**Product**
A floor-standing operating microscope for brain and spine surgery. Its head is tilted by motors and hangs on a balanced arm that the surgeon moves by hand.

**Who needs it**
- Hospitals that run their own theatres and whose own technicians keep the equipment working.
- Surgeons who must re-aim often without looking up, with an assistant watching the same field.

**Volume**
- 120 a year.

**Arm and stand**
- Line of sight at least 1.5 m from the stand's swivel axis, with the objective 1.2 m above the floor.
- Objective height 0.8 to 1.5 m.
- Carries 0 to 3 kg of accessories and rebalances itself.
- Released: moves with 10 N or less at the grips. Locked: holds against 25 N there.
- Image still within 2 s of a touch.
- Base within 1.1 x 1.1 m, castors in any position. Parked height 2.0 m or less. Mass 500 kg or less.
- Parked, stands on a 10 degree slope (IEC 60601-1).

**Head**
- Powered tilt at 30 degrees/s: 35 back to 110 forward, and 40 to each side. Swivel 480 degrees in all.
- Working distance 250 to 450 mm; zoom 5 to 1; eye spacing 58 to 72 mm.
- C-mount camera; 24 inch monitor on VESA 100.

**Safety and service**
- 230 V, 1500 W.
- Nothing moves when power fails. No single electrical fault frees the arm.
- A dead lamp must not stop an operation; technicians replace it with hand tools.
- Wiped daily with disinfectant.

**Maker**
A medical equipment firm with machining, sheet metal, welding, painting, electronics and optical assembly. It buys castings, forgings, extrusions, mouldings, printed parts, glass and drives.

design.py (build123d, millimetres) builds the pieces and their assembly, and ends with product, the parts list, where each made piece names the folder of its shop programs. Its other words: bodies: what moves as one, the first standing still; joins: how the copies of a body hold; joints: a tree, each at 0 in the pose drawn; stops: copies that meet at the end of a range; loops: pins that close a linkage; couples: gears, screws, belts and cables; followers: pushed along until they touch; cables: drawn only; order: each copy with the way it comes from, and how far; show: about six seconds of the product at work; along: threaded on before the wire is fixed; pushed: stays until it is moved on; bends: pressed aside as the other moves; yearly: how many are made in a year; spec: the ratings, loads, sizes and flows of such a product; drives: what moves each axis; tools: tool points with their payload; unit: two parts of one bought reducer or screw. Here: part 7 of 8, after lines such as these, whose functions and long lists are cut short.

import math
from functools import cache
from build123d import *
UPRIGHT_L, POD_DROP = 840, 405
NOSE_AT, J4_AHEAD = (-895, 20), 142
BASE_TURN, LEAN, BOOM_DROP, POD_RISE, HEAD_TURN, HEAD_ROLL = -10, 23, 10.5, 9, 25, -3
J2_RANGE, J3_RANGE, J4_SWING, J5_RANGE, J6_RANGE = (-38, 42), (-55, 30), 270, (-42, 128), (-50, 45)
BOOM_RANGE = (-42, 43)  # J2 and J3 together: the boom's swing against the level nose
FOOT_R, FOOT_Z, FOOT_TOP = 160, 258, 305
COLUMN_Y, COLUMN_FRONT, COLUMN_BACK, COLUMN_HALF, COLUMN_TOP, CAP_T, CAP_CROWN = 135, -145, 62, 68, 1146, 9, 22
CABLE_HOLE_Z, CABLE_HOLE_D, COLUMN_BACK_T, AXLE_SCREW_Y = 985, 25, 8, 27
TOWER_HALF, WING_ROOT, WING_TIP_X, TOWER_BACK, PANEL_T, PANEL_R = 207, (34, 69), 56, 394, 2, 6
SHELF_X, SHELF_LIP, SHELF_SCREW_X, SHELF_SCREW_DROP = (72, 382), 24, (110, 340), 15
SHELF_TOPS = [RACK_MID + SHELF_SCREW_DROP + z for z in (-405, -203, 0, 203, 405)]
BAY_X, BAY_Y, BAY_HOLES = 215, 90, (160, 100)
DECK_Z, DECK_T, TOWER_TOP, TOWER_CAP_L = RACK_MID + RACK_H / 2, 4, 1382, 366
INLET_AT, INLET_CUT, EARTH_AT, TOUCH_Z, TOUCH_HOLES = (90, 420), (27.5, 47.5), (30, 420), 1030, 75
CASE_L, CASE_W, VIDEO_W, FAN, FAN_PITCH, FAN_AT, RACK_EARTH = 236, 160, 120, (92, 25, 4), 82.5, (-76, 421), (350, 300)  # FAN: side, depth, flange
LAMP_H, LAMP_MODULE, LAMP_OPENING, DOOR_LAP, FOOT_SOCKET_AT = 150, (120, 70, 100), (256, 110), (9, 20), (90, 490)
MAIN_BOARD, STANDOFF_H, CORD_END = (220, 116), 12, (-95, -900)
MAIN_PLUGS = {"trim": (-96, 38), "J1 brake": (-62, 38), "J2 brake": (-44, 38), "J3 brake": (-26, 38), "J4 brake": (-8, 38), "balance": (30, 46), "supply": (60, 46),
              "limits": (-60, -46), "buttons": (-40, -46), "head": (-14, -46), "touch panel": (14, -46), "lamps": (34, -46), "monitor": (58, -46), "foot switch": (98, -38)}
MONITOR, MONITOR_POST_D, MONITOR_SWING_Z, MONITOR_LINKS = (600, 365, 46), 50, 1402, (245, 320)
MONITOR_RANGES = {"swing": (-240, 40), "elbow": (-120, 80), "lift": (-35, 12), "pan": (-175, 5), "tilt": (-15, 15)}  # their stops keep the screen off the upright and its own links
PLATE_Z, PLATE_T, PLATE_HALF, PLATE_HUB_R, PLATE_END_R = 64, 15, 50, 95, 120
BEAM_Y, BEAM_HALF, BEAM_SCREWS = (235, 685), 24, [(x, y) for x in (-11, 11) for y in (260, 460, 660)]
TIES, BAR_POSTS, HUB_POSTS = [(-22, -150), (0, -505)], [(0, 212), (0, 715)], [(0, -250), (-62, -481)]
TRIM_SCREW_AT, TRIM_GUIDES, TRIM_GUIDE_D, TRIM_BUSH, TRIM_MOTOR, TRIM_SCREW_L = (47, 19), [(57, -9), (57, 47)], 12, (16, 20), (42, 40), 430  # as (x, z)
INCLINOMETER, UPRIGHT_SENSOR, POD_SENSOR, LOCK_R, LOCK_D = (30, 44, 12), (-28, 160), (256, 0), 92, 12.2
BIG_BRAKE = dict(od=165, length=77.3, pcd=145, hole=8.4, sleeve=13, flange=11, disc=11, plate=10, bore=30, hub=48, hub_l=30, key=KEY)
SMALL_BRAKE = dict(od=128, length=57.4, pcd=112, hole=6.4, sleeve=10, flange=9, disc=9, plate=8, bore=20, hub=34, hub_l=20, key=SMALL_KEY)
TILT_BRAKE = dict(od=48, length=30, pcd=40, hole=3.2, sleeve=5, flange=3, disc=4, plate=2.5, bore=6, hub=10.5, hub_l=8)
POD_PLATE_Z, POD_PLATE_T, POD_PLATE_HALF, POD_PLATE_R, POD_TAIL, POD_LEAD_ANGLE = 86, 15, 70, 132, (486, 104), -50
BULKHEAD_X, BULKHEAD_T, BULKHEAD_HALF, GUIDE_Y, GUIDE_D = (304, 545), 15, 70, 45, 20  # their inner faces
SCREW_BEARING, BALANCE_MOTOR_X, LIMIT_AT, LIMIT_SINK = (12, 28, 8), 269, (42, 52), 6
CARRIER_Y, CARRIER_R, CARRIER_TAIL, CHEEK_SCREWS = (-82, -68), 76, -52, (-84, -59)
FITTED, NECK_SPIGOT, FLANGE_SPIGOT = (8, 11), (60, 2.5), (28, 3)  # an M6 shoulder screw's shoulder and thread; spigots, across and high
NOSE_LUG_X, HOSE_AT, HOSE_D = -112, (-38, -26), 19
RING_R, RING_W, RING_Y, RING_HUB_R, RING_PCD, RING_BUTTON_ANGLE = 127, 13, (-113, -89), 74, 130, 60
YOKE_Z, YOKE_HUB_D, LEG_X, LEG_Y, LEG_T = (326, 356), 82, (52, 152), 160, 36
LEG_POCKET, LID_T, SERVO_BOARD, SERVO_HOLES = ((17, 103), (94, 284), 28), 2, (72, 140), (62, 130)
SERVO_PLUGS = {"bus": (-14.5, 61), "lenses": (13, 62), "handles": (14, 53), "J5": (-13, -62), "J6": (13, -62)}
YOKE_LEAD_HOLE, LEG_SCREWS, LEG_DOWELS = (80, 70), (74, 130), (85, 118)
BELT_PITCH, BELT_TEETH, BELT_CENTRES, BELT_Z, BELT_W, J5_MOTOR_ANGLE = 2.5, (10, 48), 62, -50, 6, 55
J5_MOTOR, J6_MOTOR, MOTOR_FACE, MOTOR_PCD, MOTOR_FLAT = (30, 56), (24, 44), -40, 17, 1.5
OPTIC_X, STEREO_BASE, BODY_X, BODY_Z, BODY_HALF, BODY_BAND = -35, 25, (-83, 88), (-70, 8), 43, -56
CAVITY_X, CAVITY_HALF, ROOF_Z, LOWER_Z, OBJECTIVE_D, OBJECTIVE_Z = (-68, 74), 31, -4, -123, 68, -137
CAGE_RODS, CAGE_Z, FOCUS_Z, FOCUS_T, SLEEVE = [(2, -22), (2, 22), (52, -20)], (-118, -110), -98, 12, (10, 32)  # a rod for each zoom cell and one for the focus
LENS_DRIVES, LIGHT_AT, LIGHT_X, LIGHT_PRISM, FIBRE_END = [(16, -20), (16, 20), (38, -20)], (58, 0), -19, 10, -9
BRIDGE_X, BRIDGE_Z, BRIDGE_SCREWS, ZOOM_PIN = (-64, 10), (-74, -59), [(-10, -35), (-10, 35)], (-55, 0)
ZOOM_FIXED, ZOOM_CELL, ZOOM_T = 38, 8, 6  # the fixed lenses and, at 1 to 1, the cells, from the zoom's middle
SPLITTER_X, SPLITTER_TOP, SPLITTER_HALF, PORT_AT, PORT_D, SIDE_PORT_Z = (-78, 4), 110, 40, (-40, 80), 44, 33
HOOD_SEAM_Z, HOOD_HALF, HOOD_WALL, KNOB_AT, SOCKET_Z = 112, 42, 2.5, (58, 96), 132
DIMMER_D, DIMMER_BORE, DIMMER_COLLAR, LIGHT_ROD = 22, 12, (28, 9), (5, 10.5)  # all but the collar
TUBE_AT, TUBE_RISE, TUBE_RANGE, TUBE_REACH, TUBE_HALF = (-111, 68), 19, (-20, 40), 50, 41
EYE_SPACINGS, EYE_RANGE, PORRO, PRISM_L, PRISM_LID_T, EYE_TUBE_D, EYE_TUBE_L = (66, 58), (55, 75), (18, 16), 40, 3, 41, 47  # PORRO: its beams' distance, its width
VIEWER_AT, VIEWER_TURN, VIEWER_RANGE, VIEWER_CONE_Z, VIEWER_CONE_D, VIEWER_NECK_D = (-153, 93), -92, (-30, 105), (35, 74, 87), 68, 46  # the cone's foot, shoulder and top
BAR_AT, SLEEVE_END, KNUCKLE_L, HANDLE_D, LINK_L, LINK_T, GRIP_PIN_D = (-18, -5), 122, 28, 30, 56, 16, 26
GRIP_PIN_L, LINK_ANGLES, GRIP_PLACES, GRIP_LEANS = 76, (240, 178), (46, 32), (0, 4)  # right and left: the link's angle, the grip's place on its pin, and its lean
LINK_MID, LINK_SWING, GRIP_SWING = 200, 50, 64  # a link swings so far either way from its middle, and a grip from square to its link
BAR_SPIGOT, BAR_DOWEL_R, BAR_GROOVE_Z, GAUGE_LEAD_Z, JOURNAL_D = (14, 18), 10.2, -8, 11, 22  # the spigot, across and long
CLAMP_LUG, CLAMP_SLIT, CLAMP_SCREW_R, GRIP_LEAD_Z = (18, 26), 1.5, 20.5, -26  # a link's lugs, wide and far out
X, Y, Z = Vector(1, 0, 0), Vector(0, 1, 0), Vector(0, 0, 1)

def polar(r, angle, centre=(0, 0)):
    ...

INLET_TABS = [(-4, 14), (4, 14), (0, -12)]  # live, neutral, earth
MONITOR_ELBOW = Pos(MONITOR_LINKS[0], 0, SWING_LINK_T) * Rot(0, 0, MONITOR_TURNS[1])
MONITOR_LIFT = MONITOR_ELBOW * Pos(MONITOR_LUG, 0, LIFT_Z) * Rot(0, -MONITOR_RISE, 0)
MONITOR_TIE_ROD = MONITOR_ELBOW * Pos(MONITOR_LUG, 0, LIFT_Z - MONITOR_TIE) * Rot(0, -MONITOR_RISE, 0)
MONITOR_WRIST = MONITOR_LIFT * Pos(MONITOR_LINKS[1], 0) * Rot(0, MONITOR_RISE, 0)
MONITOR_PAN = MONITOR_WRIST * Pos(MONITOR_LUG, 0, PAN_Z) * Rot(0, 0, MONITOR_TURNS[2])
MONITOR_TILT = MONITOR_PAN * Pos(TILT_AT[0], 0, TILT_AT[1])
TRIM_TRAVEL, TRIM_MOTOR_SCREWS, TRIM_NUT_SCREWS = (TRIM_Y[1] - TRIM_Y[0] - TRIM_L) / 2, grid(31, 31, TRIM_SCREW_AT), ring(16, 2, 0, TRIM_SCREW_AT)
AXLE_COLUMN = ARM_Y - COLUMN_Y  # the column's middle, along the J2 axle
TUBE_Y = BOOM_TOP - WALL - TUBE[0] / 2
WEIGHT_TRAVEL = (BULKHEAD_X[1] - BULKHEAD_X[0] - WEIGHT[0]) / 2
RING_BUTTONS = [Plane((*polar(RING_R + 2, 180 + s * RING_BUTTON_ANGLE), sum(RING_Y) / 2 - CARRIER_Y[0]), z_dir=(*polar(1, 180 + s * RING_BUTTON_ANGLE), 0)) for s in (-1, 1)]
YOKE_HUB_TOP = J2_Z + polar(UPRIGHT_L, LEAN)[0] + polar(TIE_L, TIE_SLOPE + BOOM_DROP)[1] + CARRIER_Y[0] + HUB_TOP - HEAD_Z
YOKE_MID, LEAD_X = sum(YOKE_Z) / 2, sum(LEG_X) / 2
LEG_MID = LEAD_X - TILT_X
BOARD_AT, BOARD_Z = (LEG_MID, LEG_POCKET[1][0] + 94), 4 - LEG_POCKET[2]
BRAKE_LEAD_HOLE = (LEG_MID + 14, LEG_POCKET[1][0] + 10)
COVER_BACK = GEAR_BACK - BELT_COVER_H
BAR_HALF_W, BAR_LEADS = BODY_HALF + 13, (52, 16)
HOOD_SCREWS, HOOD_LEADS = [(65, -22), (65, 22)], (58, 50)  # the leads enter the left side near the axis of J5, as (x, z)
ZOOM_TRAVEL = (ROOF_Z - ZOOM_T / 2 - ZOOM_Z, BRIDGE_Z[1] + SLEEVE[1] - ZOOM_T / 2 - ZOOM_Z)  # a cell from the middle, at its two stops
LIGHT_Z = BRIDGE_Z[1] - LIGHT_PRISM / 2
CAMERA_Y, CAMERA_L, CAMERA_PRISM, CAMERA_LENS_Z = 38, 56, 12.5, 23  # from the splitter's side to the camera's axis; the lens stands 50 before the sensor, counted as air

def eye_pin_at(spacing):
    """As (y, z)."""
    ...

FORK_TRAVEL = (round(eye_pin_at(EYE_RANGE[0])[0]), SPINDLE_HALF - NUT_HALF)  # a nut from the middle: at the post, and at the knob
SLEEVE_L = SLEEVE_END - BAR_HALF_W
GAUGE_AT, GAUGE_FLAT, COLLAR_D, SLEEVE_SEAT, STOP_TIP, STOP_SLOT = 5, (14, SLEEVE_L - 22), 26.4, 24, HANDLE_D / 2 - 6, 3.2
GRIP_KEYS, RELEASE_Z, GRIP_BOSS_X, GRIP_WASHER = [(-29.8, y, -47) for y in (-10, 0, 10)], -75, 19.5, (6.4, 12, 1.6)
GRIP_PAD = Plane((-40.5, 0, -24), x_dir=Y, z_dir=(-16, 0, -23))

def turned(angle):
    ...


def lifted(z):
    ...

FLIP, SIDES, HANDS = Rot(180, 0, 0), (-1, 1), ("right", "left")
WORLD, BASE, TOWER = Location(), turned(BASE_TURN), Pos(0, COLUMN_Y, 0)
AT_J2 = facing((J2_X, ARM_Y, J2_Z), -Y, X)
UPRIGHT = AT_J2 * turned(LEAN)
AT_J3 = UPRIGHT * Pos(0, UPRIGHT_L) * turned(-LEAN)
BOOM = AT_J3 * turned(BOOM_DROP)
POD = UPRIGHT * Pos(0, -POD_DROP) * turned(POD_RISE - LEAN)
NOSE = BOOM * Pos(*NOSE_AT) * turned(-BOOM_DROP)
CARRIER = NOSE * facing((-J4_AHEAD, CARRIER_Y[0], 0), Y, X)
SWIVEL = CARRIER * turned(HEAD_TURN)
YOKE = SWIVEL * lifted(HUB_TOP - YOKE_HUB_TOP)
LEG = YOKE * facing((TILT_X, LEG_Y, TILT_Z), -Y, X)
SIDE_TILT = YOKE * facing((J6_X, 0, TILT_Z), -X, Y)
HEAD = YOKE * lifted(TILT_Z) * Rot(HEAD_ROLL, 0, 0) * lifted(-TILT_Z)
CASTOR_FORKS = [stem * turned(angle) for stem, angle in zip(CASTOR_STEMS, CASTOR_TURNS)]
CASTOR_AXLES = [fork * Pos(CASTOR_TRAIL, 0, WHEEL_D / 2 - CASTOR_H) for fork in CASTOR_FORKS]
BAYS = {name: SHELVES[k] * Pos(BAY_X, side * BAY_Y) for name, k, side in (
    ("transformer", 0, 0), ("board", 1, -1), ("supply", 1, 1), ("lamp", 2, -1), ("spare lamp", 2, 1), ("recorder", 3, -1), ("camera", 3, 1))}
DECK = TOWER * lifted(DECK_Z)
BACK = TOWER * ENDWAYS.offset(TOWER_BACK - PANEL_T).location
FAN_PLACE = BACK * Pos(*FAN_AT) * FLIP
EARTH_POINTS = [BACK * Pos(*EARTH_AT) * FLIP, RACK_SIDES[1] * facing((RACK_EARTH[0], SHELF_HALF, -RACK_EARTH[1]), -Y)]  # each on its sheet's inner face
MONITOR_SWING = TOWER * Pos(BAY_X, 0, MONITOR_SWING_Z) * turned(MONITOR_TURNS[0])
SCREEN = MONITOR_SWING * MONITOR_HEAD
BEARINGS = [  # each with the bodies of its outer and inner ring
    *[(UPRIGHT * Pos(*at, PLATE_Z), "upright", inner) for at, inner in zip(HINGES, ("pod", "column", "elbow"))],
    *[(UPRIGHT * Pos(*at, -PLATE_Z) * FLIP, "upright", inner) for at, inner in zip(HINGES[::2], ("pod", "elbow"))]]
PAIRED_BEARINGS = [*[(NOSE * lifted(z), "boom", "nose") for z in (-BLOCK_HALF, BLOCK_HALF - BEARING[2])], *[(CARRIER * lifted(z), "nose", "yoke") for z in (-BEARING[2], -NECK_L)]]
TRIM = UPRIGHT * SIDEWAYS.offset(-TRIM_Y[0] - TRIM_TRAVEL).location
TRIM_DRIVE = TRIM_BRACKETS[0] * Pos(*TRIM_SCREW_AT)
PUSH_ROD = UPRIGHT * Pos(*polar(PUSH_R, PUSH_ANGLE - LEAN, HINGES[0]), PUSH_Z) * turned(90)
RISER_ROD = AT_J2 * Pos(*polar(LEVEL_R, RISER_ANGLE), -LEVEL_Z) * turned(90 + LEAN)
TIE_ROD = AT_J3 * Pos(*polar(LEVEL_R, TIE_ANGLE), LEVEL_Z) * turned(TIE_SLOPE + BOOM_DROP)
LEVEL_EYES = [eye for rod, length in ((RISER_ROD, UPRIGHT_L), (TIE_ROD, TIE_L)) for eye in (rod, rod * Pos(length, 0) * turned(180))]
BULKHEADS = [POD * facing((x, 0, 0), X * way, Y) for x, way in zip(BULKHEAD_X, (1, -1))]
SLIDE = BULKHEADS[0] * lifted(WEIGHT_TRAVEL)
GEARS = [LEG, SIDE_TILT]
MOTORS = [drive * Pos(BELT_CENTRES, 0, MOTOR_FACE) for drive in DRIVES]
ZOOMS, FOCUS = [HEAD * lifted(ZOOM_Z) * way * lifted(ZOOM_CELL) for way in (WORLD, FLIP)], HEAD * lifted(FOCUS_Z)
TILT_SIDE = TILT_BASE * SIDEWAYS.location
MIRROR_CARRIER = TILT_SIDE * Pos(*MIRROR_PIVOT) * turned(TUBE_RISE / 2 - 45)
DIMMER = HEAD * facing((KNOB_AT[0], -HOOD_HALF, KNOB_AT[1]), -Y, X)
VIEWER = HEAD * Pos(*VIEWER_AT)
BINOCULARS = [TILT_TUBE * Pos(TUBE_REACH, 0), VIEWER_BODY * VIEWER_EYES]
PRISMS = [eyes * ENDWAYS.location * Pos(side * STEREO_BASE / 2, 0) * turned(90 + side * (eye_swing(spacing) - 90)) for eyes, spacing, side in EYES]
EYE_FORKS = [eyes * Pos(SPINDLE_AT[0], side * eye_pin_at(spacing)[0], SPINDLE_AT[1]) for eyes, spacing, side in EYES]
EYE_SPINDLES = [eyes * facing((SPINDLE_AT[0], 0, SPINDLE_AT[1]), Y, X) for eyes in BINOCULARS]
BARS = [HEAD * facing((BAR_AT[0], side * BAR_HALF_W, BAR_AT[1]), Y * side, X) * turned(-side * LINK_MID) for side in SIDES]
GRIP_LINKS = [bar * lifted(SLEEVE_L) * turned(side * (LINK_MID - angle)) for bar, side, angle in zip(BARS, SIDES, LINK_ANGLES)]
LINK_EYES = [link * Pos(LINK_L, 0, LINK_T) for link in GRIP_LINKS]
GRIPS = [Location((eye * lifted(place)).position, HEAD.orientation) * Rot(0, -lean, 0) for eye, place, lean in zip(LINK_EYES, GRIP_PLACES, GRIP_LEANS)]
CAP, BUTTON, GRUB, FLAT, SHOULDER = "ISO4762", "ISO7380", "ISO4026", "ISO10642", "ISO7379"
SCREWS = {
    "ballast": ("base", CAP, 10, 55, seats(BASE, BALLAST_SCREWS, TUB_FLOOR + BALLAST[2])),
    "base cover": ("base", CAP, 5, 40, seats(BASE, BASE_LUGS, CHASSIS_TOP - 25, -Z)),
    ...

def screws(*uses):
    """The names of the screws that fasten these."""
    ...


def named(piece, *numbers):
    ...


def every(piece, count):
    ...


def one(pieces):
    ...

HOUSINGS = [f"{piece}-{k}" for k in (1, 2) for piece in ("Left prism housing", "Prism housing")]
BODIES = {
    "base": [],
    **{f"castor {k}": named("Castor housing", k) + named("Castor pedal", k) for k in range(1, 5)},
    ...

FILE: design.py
for kind, rows in (("Bearing", BEARINGS), ("Paired bearing", PAIRED_BEARINGS)):
    for k, (_, outer, inner) in enumerate(rows, 1):
        BODIES[outer] += named(f"{kind} outer ring", k)
        BODIES[inner] += named(f"{kind} inner ring", k)
for use, row in SCREWS.items():
    BODIES[row[0]] += screws(use)


def joined(how, copies, onto):
    """Each of the copies to its own partner, or all of them to one."""
    return [[a, b, how] for a, b in zip(copies, [onto] * len(copies) if isinstance(onto, str) else onto)]


JOINS = [
    *joined("press", every("J1 bearing cup", 2), "J1 hub-1"), *joined("press", every("J1 bearing cone", 2), "J1 spindle-1"),
    *joined("press", every("Bearing outer ring", 5), ["Outer upright plate-1"] * 3 + ["Inner upright plate-1"] * 2), *joined("press", every("Boom bearing cup", 2), "Boom tail-1"),
    *joined("press", every("Paired bearing outer ring", 4), one("Boom head, Boom head, J4 neck, J4 neck")), *joined("press", every("Needle bearing", 2), every("Push eye", 2)),
    ["J2 bearing outer ring-1", "Inner upright plate-1", "press"], *joined("press", one("Crank pin, Boom pin"), one("Pod crank, Boom tail")),
    *joined("press", every("Trim bush", 4), "Trim weight-1"), *[join for bracket in every("Trim bracket", 2) for join in joined("press", every("Trim shaft", 2), bracket)],
    *joined("press", every("Dowel 6x18", 3) + every("Dowel 5x16", 2), one("Yoke arm, Yoke arm, Inner arm, Inner arm, Microscope body")),
    *[join for piece in one("Fixed crank, J2 axle") for join in joined("press", named("Dowel 6x18", 4, 5), piece)],
    *joined("press", every("Dowel 3x12", 2) + every("Dowel 3x6", 4), every("Bar flexure", 2) + named("Grip link", 1, 1, 2, 2)), *joined("press", one("Dowel 3x8, Dowel 4x28"), "Viewer body-1"),
    *joined("press", named("Dowel 3x12", 3, 4) + every("Pivot bush", 2), "Tilt base-1"), *joined("press", named("Dowel 3x12", 9, 10, 11, 12), "Binocular body-1"),
    *joined("press", every("Pivot pin", 2) + one("Dowel 4x16"), one("Binocular cheek, Left binocular cheek, Left binocular cheek")),
    *joined("press", every("Screw bearing outer ring", 2), every("Bulkhead", 2)), *joined("press", every("Screw bearing inner ring", 2), "Lead screw-1"),
    *joined("press", one("Brake rotor, J4 brake rotor"), one("J1 spindle, J4 shaft")),
    *joined("press", every("Dowel 10x30", 2) + ["Dowel 10x60-1"] + every("Dowel 5x12", 2), one("Fixed crank, Pod crank, Boom head, J4 neck, Yoke arm")),
    *joined("press", every("Buffer", 3), every("Dowel 10x30", 2) + ["Dowel 10x60-1"]), *joined("press", every("Guide bush", 4), "Counterweight-1"),
    *joined("press", every("Press nut M5", 20), [shelf for shelf in every("Shelf", 5) for _ in range(4)]), *joined("press", every("Press nut M4", 20), [side for side in every("Rack side", 2) for _ in range(8)] + ["Back panel-1"] * 4),
    ["Mains inlet-1", "Back panel-1", "snap"], ["Grommet-1", "Tower deck-1", "press"], *joined("press", every("Column grommet", 2), "Column-1"), *joined("press", every("Cable clamp", 2), "Upright beam-1"),
    ["Mains connector-1", "Mains inlet-1", "press"],  # it is plugged in, and its contacts hold it
    *joined("press", every("Insert M4", 2), "Hood-1"),  # they are melted in, and the nylon flows into their knurls
    *joined("press", every("Eyepiece", 4), every("Eyepiece tube", 4)),  # they slide in by hand, and their sprung bands hold them
    # Retaining compound, beside the keys and the flats. The screws of arm and head also get thread locker, which is not listed
    *joined("glue", one("Fixed crank, Pod crank") + every("Level crank", 2), one("J2 axle, Pod axle, Elbow shaft, Elbow shaft")), *joined("glue", every("Motor pulley", 2), one("J5 motor rotor, J6 motor rotor")),
    *joined("glue", every("Tilt brake rotor", 2), every("Brake stub", 2)), ["J2 bearing inner ring-1", "J2 axle-1", "glue"],
    *joined("glue", every("Shell lug", 10), ["Base cover-1"] * 4 + named("Tower cap", 1, 2, 1, 2) + one("Outer nose shell, Inner nose shell")),
    *joined("glue", every("Upright post", 4), ["Outer upright shell-1"] * 2 + ["Outer hub shell-1"] * 2),
    *joined("glue", every("Boom post", 2) + one("Slit lip"), "Bottom boom shell-1"), *joined("glue", every("Pod post", 3) + one("Pod bellows"), "Outer pod shell-1"),
    *joined("glue", one("Column cap, Axle boss, Slot strip, Slot end"), "Column-1"), ["Column stud-1", "Slot end-1", "glue"], *joined("glue", one("Boom tail, Boom head"), "Boom tube-1"),
    *joined("press", every("Carriage sleeve", 3) + one("Dowel 6x70"), every("Zoom carriage", 2) + one("Focus carriage, Lens bridge")), *joined("press", named("Dowel 3x12", 5, 6, 7, 8), HOUSINGS),
    # Glass is aligned on a collimator and then bonded
    *joined("glue", every("Zoom lens", 4), one("Microscope body, Microscope body, Lens bridge, Lens bridge")), *joined("glue", every("Diverging lens", 8), named("Zoom carriage", 1, 1, 2, 2) + every("Eyepiece tube", 4)),
    *joined("glue", one("Objective lens, Front lens, Condenser lens, Light prism, Camera lens, Camera prism"), one("Focus carriage, Objective cell, Lens bridge, Lens bridge, Camera adapter, Camera adapter")),
    *joined("glue", every("Beam splitter", 2) + every("Pentaprism", 2), "Splitter housing-1"), *joined("glue", one("Deflecting prism, Tilt mirror"), one("Tilt base, Mirror carrier")),
    *joined("glue", every("Tube lens", 4), every("Lens cell", 4)), *joined("glue", every("Eye prism", 8), [housing for housing in HOUSINGS for _ in SIDES]), *joined("glue", every("Relay lens", 2), one("Viewer tube, Viewer cone")),
    *joined("glue", ["Pentaprism-3", *every("Elbow prism", 2)], "Viewer elbow-1"), *joined("glue", [*every("Rhomb prism", 2), "Elbow prism-3"], "Viewer body-1"),
    ["Swivel washer-1", "Viewer cone-1", "glue"], ["Dimmer sleeve-1", "Hood-1", "glue"], *joined("glue", one("Light rod, Knob"), "Dimmer barrel-1"),
    *joined("glue", every("Friction washer", 2), "Tilt base-1"), *joined("glue", named("Knob", 2, 3, 4, 5) + every("Eye nut", 4), named("Eye spindle", 1, 1, 2, 2) + every("Eye fork", 4)), ["Light guide socket-1", "Hood-1", "glue"],
    *joined("glue", every("Strain gauge", 4) + every("Bar sleeve", 2) + every("Knuckle cap", 2), named("Bar flexure", 1, 1, 2, 2, 1, 2, 1, 2)),
    ["Adapter cover-1", "Camera adapter-1", "glue"], ["Objective cell-1", "Objective plate-1", "glue"], *joined("glue", every("Eyepiece tube", 4), every("Prism lid", 4)),
    *joined("glue", every("Prism lid", 4) + every("Lens cell", 4), HOUSINGS * 2),
    *joined("glue", every("Grey rocker", 4), named("Grip", 1, 1, 2, 2)), *[join for piece in ("Blue rocker", "Grip pad", "Release key") for join in joined("glue", every(piece, 2), every("Grip", 2))],
]


def point(frame, *at):
    return [round(v, 4) for v in (frame * Pos(*at)).position] if at else [round(v, 4) for v in frame.position]


def heading(frame, way=Z):
    return [round(v, 6) for v in (frame * Pos(way)).position - frame.position]


def joint(name, on, moves, frame, way=Z, kind="hinge", **more):
    return {"name": name, "type": kind, "on": on, "moves": moves, "at": point(frame), "axis": heading(frame, way), **more}


EYE_LEAD = 2 / 360
EYE_TURNS = [[round((end - eye_pin_at(spacing)[0]) / EYE_LEAD) for end in FORK_TRAVEL] for spacing in EYE_SPACINGS]
HANDLE_RANGES = [(LINK_MID - LINK_SWING - angle, LINK_MID + LINK_SWING - angle) for angle in LINK_ANGLES]
GRIP_RANGES = [(angle - lean - 180 - GRIP_SWING, angle - lean - 180 + GRIP_SWING) for angle, lean in zip(LINK_ANGLES, GRIP_LEANS)]
VIEWER_ASIDE = [{}, {"after": {"viewer swivel": 40}}]  # the viewer hangs over the left grip
MONITOR_JOINTS = [  # each with its two bodies, its place and axis, and the two parts that its brake and its stops act between
    ("swing", "column", "monitor", WORLD, Z, "post", "swing link"), ("elbow", "monitor", "monitor elbow", MONITOR_ELBOW, Z, "swing link", "elbow"),
    ("lift", "monitor elbow", "monitor spring link", MONITOR_LIFT, -Y, "elbow", "spring link"), ("pan", "monitor wrist", "monitor pan head", MONITOR_PAN, Z, "wrist", "pan head"),
    ("tilt", "monitor pan head", "screen", MONITOR_TILT, -Y, "pan head", "plate")]
JOINTS = [
    joint("J1", "base", "column", WORLD, holds_by=["Brake body-1", "Brake rotor-1"]),
    joint("J2", "column", "upright", AT_J2, range=list(J2_RANGE), holds_by=["Brake body-2", "Brake rotor-2"]),
    # The boom's own stop binds J2 and J3 together to BOOM_RANGE, so J3 has its whole range with the upright leant forward
    joint("J3", "upright", "pod", POD, range=list(J3_RANGE), after={"J2": BOOM_RANGE[0] - J3_RANGE[0]}, holds_by=["Brake body-3", "Brake rotor-3"]),
    joint("elbow link", "upright", "elbow", AT_J3),
    joint("boom hinge", "elbow", "boom", AT_J3),
    joint("nose hinge", "boom", "nose", NOSE),
    joint("push rod eye", "pod", "push rod", PUSH_ROD),
    joint("riser eye", "column", "riser rod", RISER_ROD),
    joint("tie rod eye", "elbow", "tie rod", TIE_ROD),
    joint("J4", "nose", "yoke", CARRIER, range=[-J4_SWING - HEAD_TURN, J4_SWING - HEAD_TURN], holds_by=["J4 brake body-1", "J4 brake rotor-1"]),
    joint("drag ring", "nose", "drag ring", CARRIER, range=[-J4_SWING / 2, J4_SWING / 2]),
    # With J5 below -30 degrees, the assistant's viewer is swung 30 degrees toward the surgeon to clear the yoke's leg at J6's upper end.
    joint("J5", "yoke", "inner arm", LEG, range=list(J5_RANGE)),
    joint("J6", "inner arm", "head", SIDE_TILT, -Z, range=[end - HEAD_ROLL for end in J6_RANGE]),
    *[joint(f"{axis} {part}", on, f"{axis} {part}", frame, way) for axis, on, gear, motor, way in zip(("J5", "J6"), ("yoke", "inner arm"), GEARS, MOTORS, (Z, -Z)) for part, frame in (("input", gear), ("rotor", motor))],
    # One weight trims the boom and the other the upright, each for 0 to 3 kg of accessories
    joint("balance", "pod", "weight", SLIDE, kind="slide", range=[1 - WEIGHT_TRAVEL, WEIGHT_TRAVEL - 1]),
    joint("lead screw", "pod", "lead screw", BULKHEADS[0]),
    joint("trim", "upright", "trim", TRIM, -Z, "slide", range=[-TRIM_TRAVEL, TRIM_TRAVEL]),
    joint("trim screw", "upright", "trim screw", TRIM_DRIVE, -Z),
    # The two cells keep the zoom afocal. From its middle they stand at 23.4 and 1.7 for 0.41 times, both at 8 for 1, and at 1.7 and 23.4 for 2.45: 6 to 1
    *[joint(name, "head", name, cell, kind="slide", range=[end - ZOOM_CELL for end in ZOOM_TRAVEL[::-1]]) for name, cell in zip(("zoom", "lower zoom"), ZOOMS)],
    joint("focus", "head", "focus", FOCUS, kind="slide", range=[CAGE_Z[1] - FOCUS_Z, BRIDGE_Z[0] - FOCUS_T - FOCUS_Z]),
    joint("tube tilt", "head", "tube", TILT_SIDE, range=[end - TUBE_RISE for end in TUBE_RANGE], holds_by=["Friction washer-1", "Binocular cheek-1"]),
    joint("tilt mirror", "head", "tilt mirror", MIRROR_CARRIER),
    joint("viewer swivel", "head", "viewer", VIEWER, range=list(VIEWER_RANGE), after={"left handle": 40}, holds_by=["Swivel washer-1", "Swivel ring-1"]),
    joint("dimmer", "head", "dimmer", DIMMER, holds_by=["Drag screw-3", "Dimmer barrel-1"]),
    *[step for k, (hand, side) in enumerate(zip(HANDS, SIDES)) for step in (
        joint(f"{hand} handle", "head", f"{hand} handle", GRIP_LINKS[k] * lifted(LINK_T / 2), -Z * side, range=list(HANDLE_RANGES[k]), **VIEWER_ASIDE[k], holds_by=[f"Grip link-{k + 1}", f"Bar flexure-{k + 1}"]),
        joint(f"{hand} grip", f"{hand} handle", f"{hand} grip", LINK_EYES[k] * lifted(-LINK_T / 2), -Z * side, range=list(GRIP_RANGES[k]), **VIEWER_ASIDE[k], holds_by=[f"Grip link-{k + 1}", f"Grip pin-{k + 1}"]))],
    *[joint(f"eye spacing {k}", body, f"eye spindle {k}", EYE_SPINDLES[k - 1], range=EYE_TURNS[k - 1], **VIEWER_ASIDE[k - 1], holds_by=[f"Drag screw-{k}", f"Eye spindle-{k}"]) for k, body in ((1, "tube"), (2, "viewer"))],
    *[step for k, (body, fork, prism) in enumerate(zip(("tube", "tube", "viewer", "viewer"), EYE_FORKS, PRISMS), 1)
      for step in (joint(f"eye fork {k}", body, f"eye fork {k}", fork, Y, "slide"), joint(f"eye {k}", body, f"eye {k}", prism))],
    joint("fan", "column", "fan", FAN_PLACE),
    *[joint(f"monitor {name}", on, moves, MONITOR_SWING * place, way, range=list(MONITOR_RANGES[name]), holds_by=[f"Monitor {part}-1" for part in parts]) for name, on, moves, place, way, *parts in MONITOR_JOINTS],
    joint("monitor wrist", "monitor spring link", "monitor wrist", MONITOR_SWING * MONITOR_WRIST, -Y),
    joint("monitor tie rod", "monitor elbow", "monitor tie rod", MONITOR_SWING * MONITOR_TIE_ROD, -Y),
    *[joint(f"castor {k}", "base", f"castor {k}", fork) for k, fork in enumerate(CASTOR_FORKS, 1)],
    *[joint(f"wheels {k}", f"castor {k}", f"wheels {k}", axle, Y) for k, axle in enumerate(CASTOR_AXLES, 1)],
]


def cable(d, finish, *legs):
    """Each leg: a body, a frame and points in it. The cable passes each point along the line between its neighbours."""
    stops = [(body, Vector(point(frame, *at))) for body, frame, *points in legs for at in points]
    ways = [(b - a).normalized() for (_, a), (_, b) in zip(stops[:1] + stops, stops[1:] + stops[-1:])]
    return {"d": d, "finish": finish, "through": [[body, [round(v, 2) for v in at], [round(v, 4) for v in way]] for (body, at), way in zip(stops, ways)]}


def from_board(plug, rise=34):
    return ("column", BAYS["board"] * lifted(STANDOFF_H + 1.6), (*MAIN_PLUGS[plug], 6), (*MAIN_PLUGS[plug], 18), (MAIN_PLUGS[plug][0] - 16, MAIN_PLUGS[plug][1] + 4, rise + 4))


def into_column(a, b, z=SHELF_TOPS[1] + 60, way=1):
    return ("column", TOWER, *[(COLUMN_BACK + x, 0.9 * a, z + 0.9 * b) for x in (24, 4, -14)], (8 - b * way, a, z + b + 30 * way))


def through_axle(a, b):
    """Up into the J2 axle, along its bore and up out of it; a is across, b is up in the bore."""
    return ("column", AT_J2, (a, -48, AXLE_COLUMN - b - 4), (a, -24, AXLE_COLUMN - b), (a, b - 1, AXLE_COLUMN - b + 30), (a, b, AXLE_COLUMN + 70), (a, b, -100), (a, b + 1, -48 - b / 2), (a * 0.9, 24, -27 - b))


def to_nose(x, z):
    """Up the beam's inner cell, round the front of J3 and along the boom's tube; x and z are the lane."""
    posts, r = [y for _, y in BAR_POSTS], 29 - x
    return [("upright", UPRIGHT, (x - 8, 110, z), (x - 16, posts[0] - 12, z), (x - 8, BEAM_Y[0] + 18, z), (x - 6, 460, z), (x - 8, BEAM_Y[1] - 14, z), (x - 17, posts[1] + 6, z), (-r, UPRIGHT_L - 40, z), (-r - 1, UPRIGHT_L, z)),
            ("boom", BOOM, (-52 + x, 62 + x, z - 2), (-110, TUBE_Y + x, z - 6), (-200, TUBE_Y + x, z - 6), (-700, TUBE_Y + x, z - 6), (-800, TUBE_Y - 8 + x, z - 4)),
            ("nose", NOSE, (0, 33 + x, z))]


def to_pod(a, b, z):
    exit_at = lambda r: (*polar(r, POD_LEAD_ANGLE, (a / 2, -POD_DROP)), z)
    return [into_column(a * 0.8, b * 0.8), through_axle(a, b), ("upright", UPRIGHT, (16, 40, -21), (36, 16, -18), (34, -40, -18), (22 + a / 2, -150, -18), (24 + a / 2, -250, -18), (40, -330, -19), (90 + a / 2, -POD_DROP, -18), exit_at(112), exit_at(150))]


def hose(d, finish, before=(), after=(), dy=0, short=0):
    """The way from the nose down to the hood's socket, in a loop that J4 and the tilts take up."""
    path = [(HOSE_AT[0], -62, HOSE_AT[1] + dy), (HOSE_AT[0] - 1, -88, HOSE_AT[1] + 1 + dy), (-24, -124, -36 + dy), (27, -164, -80 + dy), (91, -208, -154 + dy)]
    end = [(336, 65 + dy, 269), (326, 74 + dy, 216), (248, 50 + dy, 168), (BODY_X[1] + 50, 4 + dy, SOCKET_Z + 4), (BODY_X[1] + 3, dy, SOCKET_Z)]
    return cable(d, finish, *before, ("nose", NOSE, *path), ("head", HEAD, *end[:len(end) - short]), *after)


def from_servo_board(plug, way):
    x, y = SERVO_PLUGS[plug]
    return ("yoke", LEG * Pos(*BOARD_AT, BOARD_Z + 1.6), (x, y, 6), (x * 0.8, y + 7 * way, 14))


def yoke_channel(dx, dz):
    """From the leg's pocket over into the yoke's top."""
    return [("yoke", LEG, (LEG_MID + dx, LEG_POCKET[1][1] - 12, -8 - dz)), ("yoke", YOKE, (LEAD_X + dx, LEG_Y + 9 + dz, YOKE_Z[0] + 3), (LEAD_X + dx - 2.5, LEG_Y - 5, YOKE_Z[0] + 15 + dz))]


def mains_lead(bay, a, b):
    x, y, z = point(TOWER.inverse() * BAYS[bay], CASE_L / 2, -math.copysign(46, BAYS[bay].position.Y - COLUMN_Y), 24)
    return cable(7, LEAD, ("column", TOWER, (BAY_X + 105, a, SHELF_TOPS[0] + 50), (BAY_X + 125, a, SHELF_TOPS[0] + 52), (SHELF_X[1] + b, a, SHELF_TOPS[0] + 100), (SHELF_X[1] + b, a, SHELF_TOPS[0] + 130), (SHELF_X[1] + b, a, z - 60), (SHELF_X[1] + b - 3, a, z - 18), (x + 8, y, z - 1), (x, y, z)))


def to_monitor(dy):
    link, reach = MONITOR_SWING * MONITOR_LIFT, MONITOR_LINKS[1]
    return [("column", DECK, (SHELF_X[0] + 16, dy, -40), (SHELF_X[0] + 16, dy, 30), (BAY_X - 38, dy, 150), (BAY_X - 38, dy, TOWER_TOP - DECK_Z + 2)),
            ("monitor", MONITOR_SWING, (40, 18 + dy, -9), (70, 38 + dy, -2), (MONITOR_LINKS[0] - 40, 38 + dy, 12)), ("monitor elbow", MONITOR_SWING * MONITOR_ELBOW, (0, 52 + dy, 16)),
            ("monitor spring link", link, (40, 32 + dy, -12), (reach - 70, 32 + dy, -12)), ("screen", SCREEN, (-90 + 2 * dy, -100, -22), (-90 + 2 * dy, -100, 0))]


# Mains, 230 V 6.5 A: cord > inlet with its switch and fuses > transformer, 1500 VA > both xenon sources, recorder, camera controller, fan and 24 V supply.
# Earth: inlet > its own bolt in the rack, which carries shelves, units and column; toothed washers bite through the panels' coat. The equipotential stud has a separate wire to that bolt.
# 24 V, 21 A: supply > main board (20 A fuse) > balance motor (1 A) by an H-bridge, trim motor (1 A) by a stepper driver, and through a fuse each: J1, J2 and J3 brakes (2.1 A each), J4 brake (1.3 A),
#   monitor (2.5 A), touch panel (0.4 A), foot switch, limit sensors and the head's bus (4 A). RS-485 links head, touch panel, foot switch and both lamps, which it switches, dims and changes over.
# Each release key has two contacts: one switches the brakes' supply, the other gates their returns. No single fault in a contact, core or transistor opens a brake.
# The controller balances the arm by the two inclinometers: it opens J2 or J3 for a moment while the key is held, sees which way the arm starts, and moves that weight.
# Head, 24 V 4 A: servo board > J5 and J6 motors (1.5 A peak, Hall sensors) by a three-phase driver each, their brakes (0.25 A), three lens drives (0.25 A) by a stepper driver each; it reads the strain gauges and the grips' keys.
#   A tilt's driver and brake have current only while a release key or a grip's pad is held. Each tilt is homed on its stop only by a command at the touch panel, and until then moves slowly by its Hall sensors.
# 5 V, 0.2 A: a regulator on each board. The camera has 12 V from its controller, whose video goes to the recorder and on to the monitor.
LEAD, PALE = "black rubber", "#b9bbbd plastic"
CABLES = [
    cable(9, PALE, ("column", BACK * Pos(*INLET_AT, PANEL_T), (0, -13.5, 42), (0, -14, 62), (50, -50, 100)), ("column", TOWER, (400, 250, 300)),
          ("base", WORLD, (200, 372, 262), (33, 314, 246), (-120, 198, 239), (-200, 48, 238), (-168, -144, 238), (-148, -280, 245), (-148, -362, 245), (-150, -410, 190), (-146, -470, 100), (-110, -570, 8), (-112, -700, 5), (CORD_END[0], CORD_END[1] + 60, 14), (*CORD_END, 18))),
    *[cable(2.5, colour, ("column", BACK * Pos(*INLET_AT, PANEL_T), (x, y, -30), (x, y, -42)), ("column", TOWER, (BAY_X + 105, 60 + x, SHELF_TOPS[0] + 70), (BAY_X + 91, 52 + x, SHELF_TOPS[0] + 66))) for (x, y), colour in zip(INLET_TABS, ("brown plastic", "blue plastic"))],
    cable(2.5, "green plastic", ("column", BACK * Pos(*INLET_AT), (*INLET_TABS[2], -28), (3, INLET_TABS[2][1], -42)), ("column", TOWER, (346, 130, 420)), ("column", EARTH_POINTS[1], (0, 0, 24), (0, 0, 6))),
    cable(2.5, "green plastic", ("column", BACK, (*EARTH_AT, -11), (EARTH_AT[0] + 2, EARTH_AT[1] + 14, -26)), ("column", TOWER, (352, 70, 468), (350, 140, 456)), ("column", EARTH_POINTS[1], (0, 0, 20), (0, 0, 6))),
    cable(4, LEAD, ("column", TOWER, (*polar(105, -40, (BAY_X, 0)), SHELF_TOPS[0] + 40), (330, -78, SHELF_TOPS[0] + 26)), ("column", FAN_PLACE, (0, FAN[0] / 2 + 12, 24), (0, FAN[0] / 2 + 9, 12), (0, FAN[0] / 2 - 0.2, 10))),
    *[mains_lead(*row) for row in (("supply", 20, -16), ("lamp", -20, -16), ("spare lamp", 10, -16), ("recorder", -10, -16), ("camera", 0, -16))],
    cable(7, LEAD, ("column", BAYS["supply"], (60, -63.5, 24), (60, -84, 30), (60, -116, 54)), ("column", BAYS["board"] * lifted(STANDOFF_H + 1.6), (*MAIN_PLUGS["supply"], 22), (*MAIN_PLUGS["supply"], 8))),
    cable(5, LEAD, from_board("touch panel"), ("column", TOWER, (250, -70, 640), (360, -26, 680), (SHELF_X[1] - 2, -22, 750), (SHELF_X[1] - 2, -22, 950), (SHELF_X[1] - 14, -8, TOUCH_Z - 18), (SHELF_X[1] + 2, 0, TOUCH_Z), (TOWER_BACK, 0, TOUCH_Z))),

    cable(4, LEAD, from_board("foot switch"), ("column", TOWER, (300, -60, 630), (356, 4, 600), (SHELF_X[1] - 4, 24, 566), (SHELF_X[1] - 4, 24, 530), (366, 66, 498)), ("column", BACK, (*FOOT_SOCKET_AT, -24), (*FOOT_SOCKET_AT, -10))),
    cable(4, LEAD, from_board("lamps", 50), ("column", TOWER, (110, -20, 660), (84, 8, 720), (84, 8, 764)), ("column", BAYS["lamp"], (-CASE_L / 2 - 12, 62, 34), (2 - CASE_L / 2, 44, 36))),
    cable(4, LEAD, ("column", TOWER, (84, 8, 764)), ("column", BAYS["spare lamp"], (-CASE_L / 2 - 12, -62, 34), (2 - CASE_L / 2, -44, 36))),
    cable(5, LEAD, ("column", BAYS["spare lamp"], (2 - CASE_L / 2, -60, 100), (-CASE_L / 2 - 12, -72, 116)), ("column", TOWER, (SHELF_X[0] + 15, 0, 920), (SHELF_X[0] + 16, -6, 950))),  # the light guide's second leg
    cable(5, LEAD, from_board("monitor", 56), ("column", TOWER, (96, -20, 670), (SHELF_X[0] + 2, -22, 750), (SHELF_X[0] + 4, -22, 960), (SHELF_X[0] + 4, -22, 1050)), *to_monitor(-3)),
    cable(5, LEAD, ("column", BAYS["recorder"], (2 - CASE_L / 2, 40, 70), (-CASE_L / 2 - 14, 54, 80)), *to_monitor(3)),
    cable(5, LEAD, ("column", BAYS["camera"], (CASE_L / 2, -20, 50), (CASE_L / 2 + 18, -34, 54)), ("column", BAYS["recorder"], (CASE_L / 2 + 20, 62, 76), (CASE_L / 2, 44, 76))),
    cable(4, LEAD, from_board("J1 brake"), into_column(0, -9, way=-1), ("column", TOWER, (0, 0, 400), (0, 0, FOOT_TOP - 8), (0, -22, FOOT_Z + 18)), ("column", WORLD, (0, BIG_BRAKE["od"] / 2, FOOT_Z + 17))),
    cable(4, LEAD, from_board("J2 brake"), into_column(8, 4), through_axle(8, 5), ("upright", UPRIGHT, (22, 48, -32), (16, 64, -24), (14, 66, PLATE_Z - BIG_BRAKE["length"]))),
    cable(4, LEAD, from_board("J3 brake"), into_column(8, -1), through_axle(9, 0), ("upright", UPRIGHT, (16, 38, -21), (34, 14, -18), (30, -40, -18), (14, -150, -18), (16, -250, -18), (6, -318, -26), (4, -340, PLATE_Z - BIG_BRAKE["length"]))),
    cable(6, LEAD, from_board("balance"), *to_pod(6, -6, -4), ("pod", POD, (150, -84, -4), (176, -48, 0), (176, -17.5, 0))),
    cable(4, LEAD, from_board("trim"), into_column(0, 3), through_axle(4, 10), ("upright", UPRIGHT, (16, 48, -30), (28, 74, -20), (44, 94, -14), (TRIM_SCREW_AT[0], 96, TRIM_SCREW_AT[1] - TRIM_MOTOR[0] / 2))),
    cable(3, LEAD, ("upright", UPRIGHT, (TRIM_SCREW_AT[0], 96, TRIM_SCREW_AT[1] - TRIM_MOTOR[0] / 2), (42, 100, -10), (16, 102, -8), (-14, 132, 26), (UPRIGHT_SENSOR[0], UPRIGHT_SENSOR[1] - 6, PLATE_Z - INCLINOMETER[2]))),
    cable(3, LEAD, ("pod", POD, (BULKHEAD_X[0] - 32, *LIMIT_AT), (256, 50, 36), (250, 50, -20), (254, 22, -58), (POD_SENSOR[0], 6, INCLINOMETER[2] - POD_PLATE_Z))),
    cable(3, LEAD, from_board("limits"), *to_pod(1, -10, -5.5), ("pod", POD, (160, -92, 8), (228, -72, 40), (246, -10, 52), (254, 34, 52), (BULKHEAD_X[0] - 32, *LIMIT_AT))),
    cable(3, LEAD, ("pod", POD, (BULKHEAD_X[0] - 32, *LIMIT_AT), (254, 52, 44), (256, 84, -20), (276, 86, -90), (320, 50, -114), (520, 50, -114), (566, 78, -108), (584, 58, -72), (BULKHEAD_X[1] + 32, LIMIT_AT[0], -LIMIT_AT[1]))),
    cable(4, LEAD, from_board("J4 brake"), into_column(-8, 4), through_axle(-8, 5), *to_nose(-4, -25), ("nose", NOSE, (-50, 22, -30), (-92, 10, -26), (-98, CARRIER_Y[1] + SMALL_BRAKE["length"], -24))),
    cable(3, LEAD, from_board("buttons"), into_column(-9, -1), through_axle(-9, 0), *to_nose(-4, -30), ("nose", NOSE, (-34, 10, -32), (-42, -40, -36), (-46, -80, -34), (-58, -90, -36)),
          ("nose", CARRIER, *[(*polar(92, a), -8) for a in (35, 65, 95)], (*polar(98, 112), -12), (*polar(RING_R - 20, 180 - RING_BUTTON_ANGLE), -19))),
    cable(3, LEAD, ("nose", CARRIER, (*polar(RING_R - 20, 180 - RING_BUTTON_ANGLE), -19), (*polar(97, 119), -12), *[(*polar(90, a), -8) for a in (132, 164, 196, 228)], (*polar(97, 241), -12), (*polar(RING_R - 20, 180 + RING_BUTTON_ANGLE), -19))),
    cable(6, LEAD, from_board("head"), into_column(-5, -6), through_axle(-6, -6), *to_nose(4, -37), ("nose", NOSE, (-60, 34, -30), (-118, 40, -8), (-J4_AHEAD, 10, 0)), ("nose", CARRIER, (0, 0, 66), (0, 0, 40), (0, 0, -30)),
          ("yoke", YOKE, (0, 0, YOKE_HUB_TOP - 2), (24, 6.5, YOKE_Z[0] + 12), (54, 15, YOKE_Z[0] + 10), (69, 32, YOKE_Z[0] + 10), (86, 102, YOKE_Z[0] + 10)),
          *[(body, frame, *points[::-1]) for body, frame, *points in (from_servo_board("bus", 1), *yoke_channel(-2, -3))[::-1]]),
    hose(HOSE_D, LEAD),
    hose(7, LEAD, [("column", BAYS["lamp"], (2 - CASE_L / 2, 60, 100), (-CASE_L / 2 - 14, 72, 116)), ("column", TOWER, (SHELF_X[0] + 16, -6, 950), (SHELF_X[0] + 8, -4, CABLE_HOLE_Z - 8), (COLUMN_BACK - 4, -4, CABLE_HOLE_Z), (10, -4, CABLE_HOLE_Z + 2)), through_axle(0, 2), *to_nose(4, -28), ("nose", NOSE, (-32, 6, -28), (-37, -30, -28))],
         [("head", HEAD, (BODY_X[1] - 12, 0, SOCKET_Z - 0.5), (LIGHT_AT[0] + 5, 0, SOCKET_Z - 9), (*LIGHT_AT, KNOB_AT[1] + DIMMER_D / 2 + 2), (*LIGHT_AT, KNOB_AT[1] + DIMMER_BORE / 2 + 0.3))]),  # the fibre light guide, to the dimmer
    cable(7, LEAD, ("head", HEAD, (*LIGHT_AT, KNOB_AT[1] - DIMMER_BORE / 2 - 0.3), (*LIGHT_AT, 20), (*LIGHT_AT, -28), (LIGHT_AT[0] - 9, 0, LIGHT_Z + 9), (24, 0, LIGHT_Z), (BRIDGE_X[1], 0, LIGHT_Z), (FIBRE_END, 0, LIGHT_Z))),  # and on to the condenser
    hose(4, PALE, [("column", BAYS["camera"], (2 - CASE_L / 2, -40, 32), (-CASE_L / 2 - 16, -62, 32)), ("column", TOWER, (COLUMN_BACK - 4, 5, CABLE_HOLE_Z), (10, 5, CABLE_HOLE_Z + 2)),
                   through_axle(0, 9), *to_nose(-4, -37), ("nose", NOSE, (-28, 2, -36), (-37, -30, -33))],
         [("head", HEAD, (BODY_X[1] + 24, -30, SOCKET_Z - 10), (86, -70, 76), (62, -80, SIDE_PORT_Z + 4), (OPTIC_X + 20 + CAMERA_L, -SPLITTER_HALF - CAMERA_Y, SIDE_PORT_Z))], -5, 1),
    cable(4, LEAD, from_servo_board("J5", -1), ("yoke", LEG, (LEG_MID - 2, 94, -8), (46, 76, 4), (*polar(BELT_CENTRES + 10, J5_MOTOR_ANGLE + 4), 24), (*polar(BELT_CENTRES, J5_MOTOR_ANGLE), MOTOR_FACE + J5_MOTOR[1]))),
    cable(3, LEAD, from_servo_board("J5", -1), ("yoke", LEG, (LEG_MID + 4, BRAKE_LEAD_HOLE[1] + 2, -7), (*BRAKE_LEAD_HOLE, -18), (*BRAKE_LEAD_HOLE, -44), (66, 86, -68), (40, 44, -76), (*polar(TILT_BRAKE["od"] / 2, 45), COVER_BACK - 20))),
    cable(4, LEAD, from_servo_board("J6", -1), ("yoke", LEG, (LEG_MID + 1, 98, -9), (54, 86, -2), (40, 84, 6), (14, 80, 5), (-22, 46, 5), (-46, 14, 10), (-44, -16, 26), (-24, -18, 48), (0, -2, 58)), ("inner arm", LEG, (24, 20, 62), (45, 52, 72)),
          ("inner arm", SIDE_TILT, (BELT_CENTRES, -44, 14), (BELT_CENTRES, -30, 12), (BELT_CENTRES, -6, 11), (BELT_CENTRES, 0, MOTOR_FACE + J6_MOTOR[1]))),  # it crosses J5 on its axis
    cable(3, LEAD, ("inner arm", SIDE_TILT, (BELT_CENTRES, -44, 14), (60, -44, -10), (52, -44, -56), (32, -32, -76), (*polar(TILT_BRAKE["od"] / 2, -45), COVER_BACK - 20))),
    *[cable(5, LEAD, from_servo_board(plug, 1), *yoke_channel(3, dz), ("yoke", YOKE, (86.5 + dx / 2, 98, YOKE_Z[0] + 20 + dz / 2), (YOKE_LEAD_HOLE[0] + dx, YOKE_LEAD_HOLE[1], YOKE_Z[0]), (74 + 3 * dx, 54, 270), (62 + 2 * dx, 48, 200), (54 + dx, 84, 110), (48 + dx, 112, 30), (46 + dx, 96, -22)),
            ("head", HEAD, (HOOD_LEADS[0] - 4 + dx, 68, -4), (HOOD_LEADS[0] + dx * 0.7, 60, HOOD_LEADS[1] - 10), (HOOD_LEADS[0] + dx * 0.6, BODY_HALF, HOOD_LEADS[1]), *end)) for plug, dx, dz, end in (
        ("lenses", -4.5, -3, [(46, 24, 64), (30, 21, 78), (*LENS_DRIVES[1], BODY_Z[1] + 52)]), ("handles", 4.5, 3, [(58, 22, 42), (*BAR_LEADS, 18), (*BAR_LEADS, ROOF_Z - 2)]))],  # each hangs in a loop that the tilts take up
    *[cable(3, LEAD, ("head", HEAD, (*LENS_DRIVES[1], BODY_Z[1] + 52), (18, 12, 74), (x, y + 10, 74), (x, y, BODY_Z[1] + 52))) for x, y in LENS_DRIVES[::2]],
    *[cable(3, LEAD, ("head", HEAD, (*BAR_LEADS, ROOF_Z - 2), (66, side * 22, ROOF_Z - 3), (52, side * 29, ROOF_Z - 2), (30, side * 29, ROOF_Z - 2), (0, side * 29, ROOF_Z - 2), (BAR_AT[0] + 2, side * 30, ROOF_Z - 2), (BAR_AT[0], side * 38, BAR_AT[1])), ("head", bar, (0, 0, 0), (0, 0, 26))) for bar, side in zip(BARS, SIDES)],
    *[cable(0.8, "red plastic", ("head", bar * turned(angle), (0, 0, GAUGE_LEAD_Z), (0, 5, GAUGE_LEAD_Z), (0, 8.5, GAUGE_LEAD_Z + 0.5), (5, 8, 15), (7, 3, 20), (GAUGE_AT + 0.4, 0, sum(GAUGE_FLAT) / 2 - 3))) for bar in BARS for angle in (0, 180)],
    *[cable(3, PALE, ("head", bar, (0, 0, 26), (0, 0, SLEEVE_L + KNUCKLE_L - 6), (0, 0, SLEEVE_L + KNUCKLE_L + 3)), (f"{hand} handle", link, *way),
            (f"{hand} grip", grip, *loop, (24, 0, GRIP_LEAD_Z), (10, 0, GRIP_LEAD_Z), (-6, 0, -36), (-16, 0, GRIP_KEYS[1][2] + 0.5), (GRIP_KEYS[1][0] + 5, 0, GRIP_KEYS[1][2])))
      for hand, bar, link, grip, way, loop in zip(HANDS, BARS, GRIP_LINKS, GRIPS, ([(8, 3, KNUCKLE_L + 16)], [(4, -12, KNUCKLE_L + 14)]), ([(34, -22, 8), (42, -14, -16)], [(38, 10, -44)]))],  # each hangs in a loop that link and grip take up
    *[cable(0.8, colour, (f"{hand} grip", grip * Pos(0, dy), (GRIP_KEYS[1][0] + 5, 0, GRIP_KEYS[1][2]), (-19, 0, GRIP_KEYS[1][2]), *way)) for hand, grip in zip(HANDS, GRIPS) for dy, colour in ((-0.6, "red plastic"), (0.6, "black plastic")) for way in (
        *[[(-15, y / 2, z), (-19, y, z), (x + 5, y, z)] for x, y, z in GRIP_KEYS[::2]], [(-10, 0, -60), (-2, 0, RELEASE_Z + 1), (6, 0, RELEASE_Z)],
        [(-15, 0, -36), (-19, 0, -20), (-26, 0, -10), *[tuple(GRIP_PAD.from_local_coords((0, 0, z))) for z in (-13, -3)]])],
]


def put(copies, frame, way, travel):
    return {"put": one(copies) if isinstance(copies, str) and copies[0] != "@" else [copies] if isinstance(copies, str) else copies, "from": heading(frame, way), "travel": travel}


def start(copy):
    return {"put": [copy if "-" in copy or copy[0] == "@" else f"{copy}-1"]}


def group(name, *steps):
    return {"group": name, "steps": [step for item in steps for step in (item if isinstance(item, list) else [item])]}


def drive_in(*uses):
    """The steps that drive these screws home, one for each direction."""
    steps = []
    for use in uses:
        ways = {}
        for name, place in zip(screws(use), SCREWS[use][4]):
            ways.setdefault(tuple(heading(place)), []).append(name)
        steps += [{"put": names, "from": list(way), "travel": SCREWS[use][3] + 2 + FITTED[1] * (SCREWS[use][1] == SHOULDER)} for way, names in ways.items()]
    return steps


def bearings(*numbers, kind="Bearing"):
    return named(f"{kind} outer ring", *numbers) + named(f"{kind} inner ring", *numbers)


def rod_steps(rod, d, numbers, frames):
    return [start(rod), *[put(copies, frame, -X, 40) for k, frame in zip(numbers, frames) for copies in (named(f"Jam nut M{d}", k), named(f"Rod end M{d}", k) + named(f"Rod end ring {d}", k))]]


def tilt_drive_steps(axis, k):
    gear = GEARS[k - 1]
    return [put([f"Gear {part}-{k}" for part in ("housing", "output", "input")], gear, Z, 60), *drive_in(f"{axis} gear"), put(one(f"{axis} motor, {axis} motor rotor"), gear, Z, 80), *drive_in(f"{axis} motor"),
            put(named("Gear pulley", k), gear, -Z, 25), put(named("Brake stub", k), gear, -Z, 22), *drive_in(f"{axis} pulley"), put(named("Motor pulley", k), gear, -Z, 12), {"put": named("Timing belt", k), "in_place": "wound"},
            put(named("Belt cover", k), gear, -Z, 32), *drive_in(f"{axis} cover"), put(named("Tilt brake body", k) + named("Tilt brake rotor", k), gear, -Z, 15), *drive_in(f"{axis} brake")]


def eye_steps(k):
    prism = PRISMS[k - 1]
    return [group(f"lens cell {k}", start(f"Lens cell-{k}"), put(named("Tube lens", k), prism, -Z, 8)),
            group(f"eye {k}", start(HOUSINGS[k - 1]), put(f"@lens cell {k}", prism, -Z, 15), put(named("Dowel 3x12", 4 + k), prism, -Z, 8), *[put(named("Eye prism", n), prism, Z, 38) for n in (2 * k - 1, 2 * k)],
                  *[put([copy], prism, Z, travel) for copy, travel in ((f"Prism lid-{k}", 5), (f"Eyepiece tube-{k}", 8), (f"Diverging lens-{4 + k}", 45), (f"Eyepiece-{k}", 26))]),
            group(f"eye fork {k}", start(f"Eye fork-{k}"), put(named("Eye nut", k), EYE_FORKS[k - 1], Y, 18))]


def binocular_steps(k):
    eyes = BINOCULARS[k - 1]
    return [put(named("Eye spindle", k), eyes, Y, 70), put(named("Drag screw", k), eyes, X, 8),
            *[step for n, side in enumerate(SIDES) for step in (put(f"@eye fork {2 * k - 1 + n}", eyes, Y * side, 45), put(named("Knob", 2 * k + n), eyes, Y * side, 14), put(f"@eye {2 * k - 1 + n}", eyes, X, 12))]]


def grip_steps(k):
    grip = GRIPS[k - 1]
    return group(f"grip {k}", start(f"Grip-{k}"), put(named("Grey rocker", 2 * k - 1, 2 * k) + named("Blue rocker", k), grip, -X, 12), put(named("Grip pad", k), grip, GRIP_PAD.z_dir, 10), put(named("Release key", k), grip, X, 16))


def handle_steps(k):
    """The handle is built aside, and goes into the body as one."""
    bar, link, hand = BARS[k - 1], GRIP_LINKS[k - 1], HANDS[k - 1]
    return [group(f"link {k}", start(f"Grip link-{k}"), put(named("Grip pin", k), link, Z, 20), put(named("Dowel 3x6", 2 * k), link, X, 8), drive_in("right clamps") if k == 1 else [*drive_in("left clamp"), put("Knob screw", link, X, 17)]),
            group(f"handle {k}", start(f"Bar flexure-{k}"), put(named("Dowel 3x12", k), bar, -Z, 14), *[put(named("Strain gauge", 2 * k - n), bar, X * side, 12) for n, side in enumerate(SIDES)], put(named("Bar sleeve", k), bar, Z, 95),
                  put(f"@link {k}", bar, Z, 28), put(named("Dowel 3x6", 2 * k - 1), link, -X, 8), put(named("Knuckle cap", k), bar, Z, 12), put(f"@grip {k}", bar, Z, 80), put(named("Washer M6", k), GRIPS[k - 1], X, 4), drive_in(f"{hand} grip"))]


def bare_shelf(k):
    return [start(f"Shelf-{k}"), *[put(named("Press nut M5", 4 * k - n, 4 * k - n - 1), WORLD, Y * side, 6) for n, side in zip((0, 2), SIDES)]]


def shelf_steps(k, *bays):
    return group(f"shelf {k}", bare_shelf(k), *[step for bay, copies in bays for step in (put(copies, WORLD, Z, 20), *drive_in(bay))],
                 [put("Main board", WORLD, Z, 10), *drive_in("main board")] * (k == 2))


ORDER = [
    group("turntable", start("J1 hub"), *[put(named("J1 bearing cup", k) + named("J1 bearing cone", k), WORLD, way, 100) for k, way in ((1, -Z), (2, Z))], put("J1 spindle", WORLD, -Z, 190), put("J1 lock nut", WORLD, Z, 70),
          {"put": ["Key 8x7x28-1"], "path": [heading(BASE, Y * 8), [0, 0, 50]]}, put("Brake body, Brake rotor", WORLD, Z, 60), drive_in("J1 brake")),
    group("column", start("Foot"), put("Column", WORLD, Z, 10), drive_in("column"), put("Slot strip, Slot end", WORLD, -X, 12), put("Column stud", WORLD, -X, 10), put("Foot switch holder", WORLD, -X, 10), put("Holder clamp", WORLD, -X, 10), drive_in("holder"),
          put("Column cap", WORLD, Z, 10), put(every("Column grommet", 2), WORLD, X, 10), put("@turntable", WORLD, -Z, 50), drive_in("hub")),
    group("base cover", start("Base cover"), put(every("Shell lug", 4), WORLD, -Z, 55)),
    group("nose carrier", start("J4 neck"), put(bearings(3, kind="Paired bearing"), WORLD, Z, 18), put(bearings(4, kind="Paired bearing"), WORLD, -Z, 15), put("Dowel 5x12", WORLD, -Z, 10), put("J4 shaft", WORLD, -Z, 100), put("J4 lock nut", WORLD, Z, 55),
          put("Nose carrier", WORLD, Z, 55), drive_in("neck"), put("Key 6x6x18", SWIVEL, Y, 80), put("J4 brake body, J4 brake rotor", WORLD, Z, 45), drive_in("J4 brake")),
    group("ring rail", start("Ring rail"), *[[put(named("Brake button", k) + named("Brake button cap", k), CARRIER, plane.z_dir, 25), put(named("Button nut", k), CARRIER, -plane.z_dir, 8)] for k, plane in enumerate(RING_BUTTONS, 1)]),
    group("tie rod", rod_steps("Tie rod", 10, (3, 4), LEVEL_EYES[2:]), put("Level crank", AT_J2, Z, 10), put("Outer nose cheek", AT_J2, Z, 10), drive_in("tie pin", "nose pin")),
    *[group(f"push eye {k}", start(f"Push eye-{k}"), put(named("Needle bearing", k), AT_J2, Z, 22)) for k in (1, 2)],
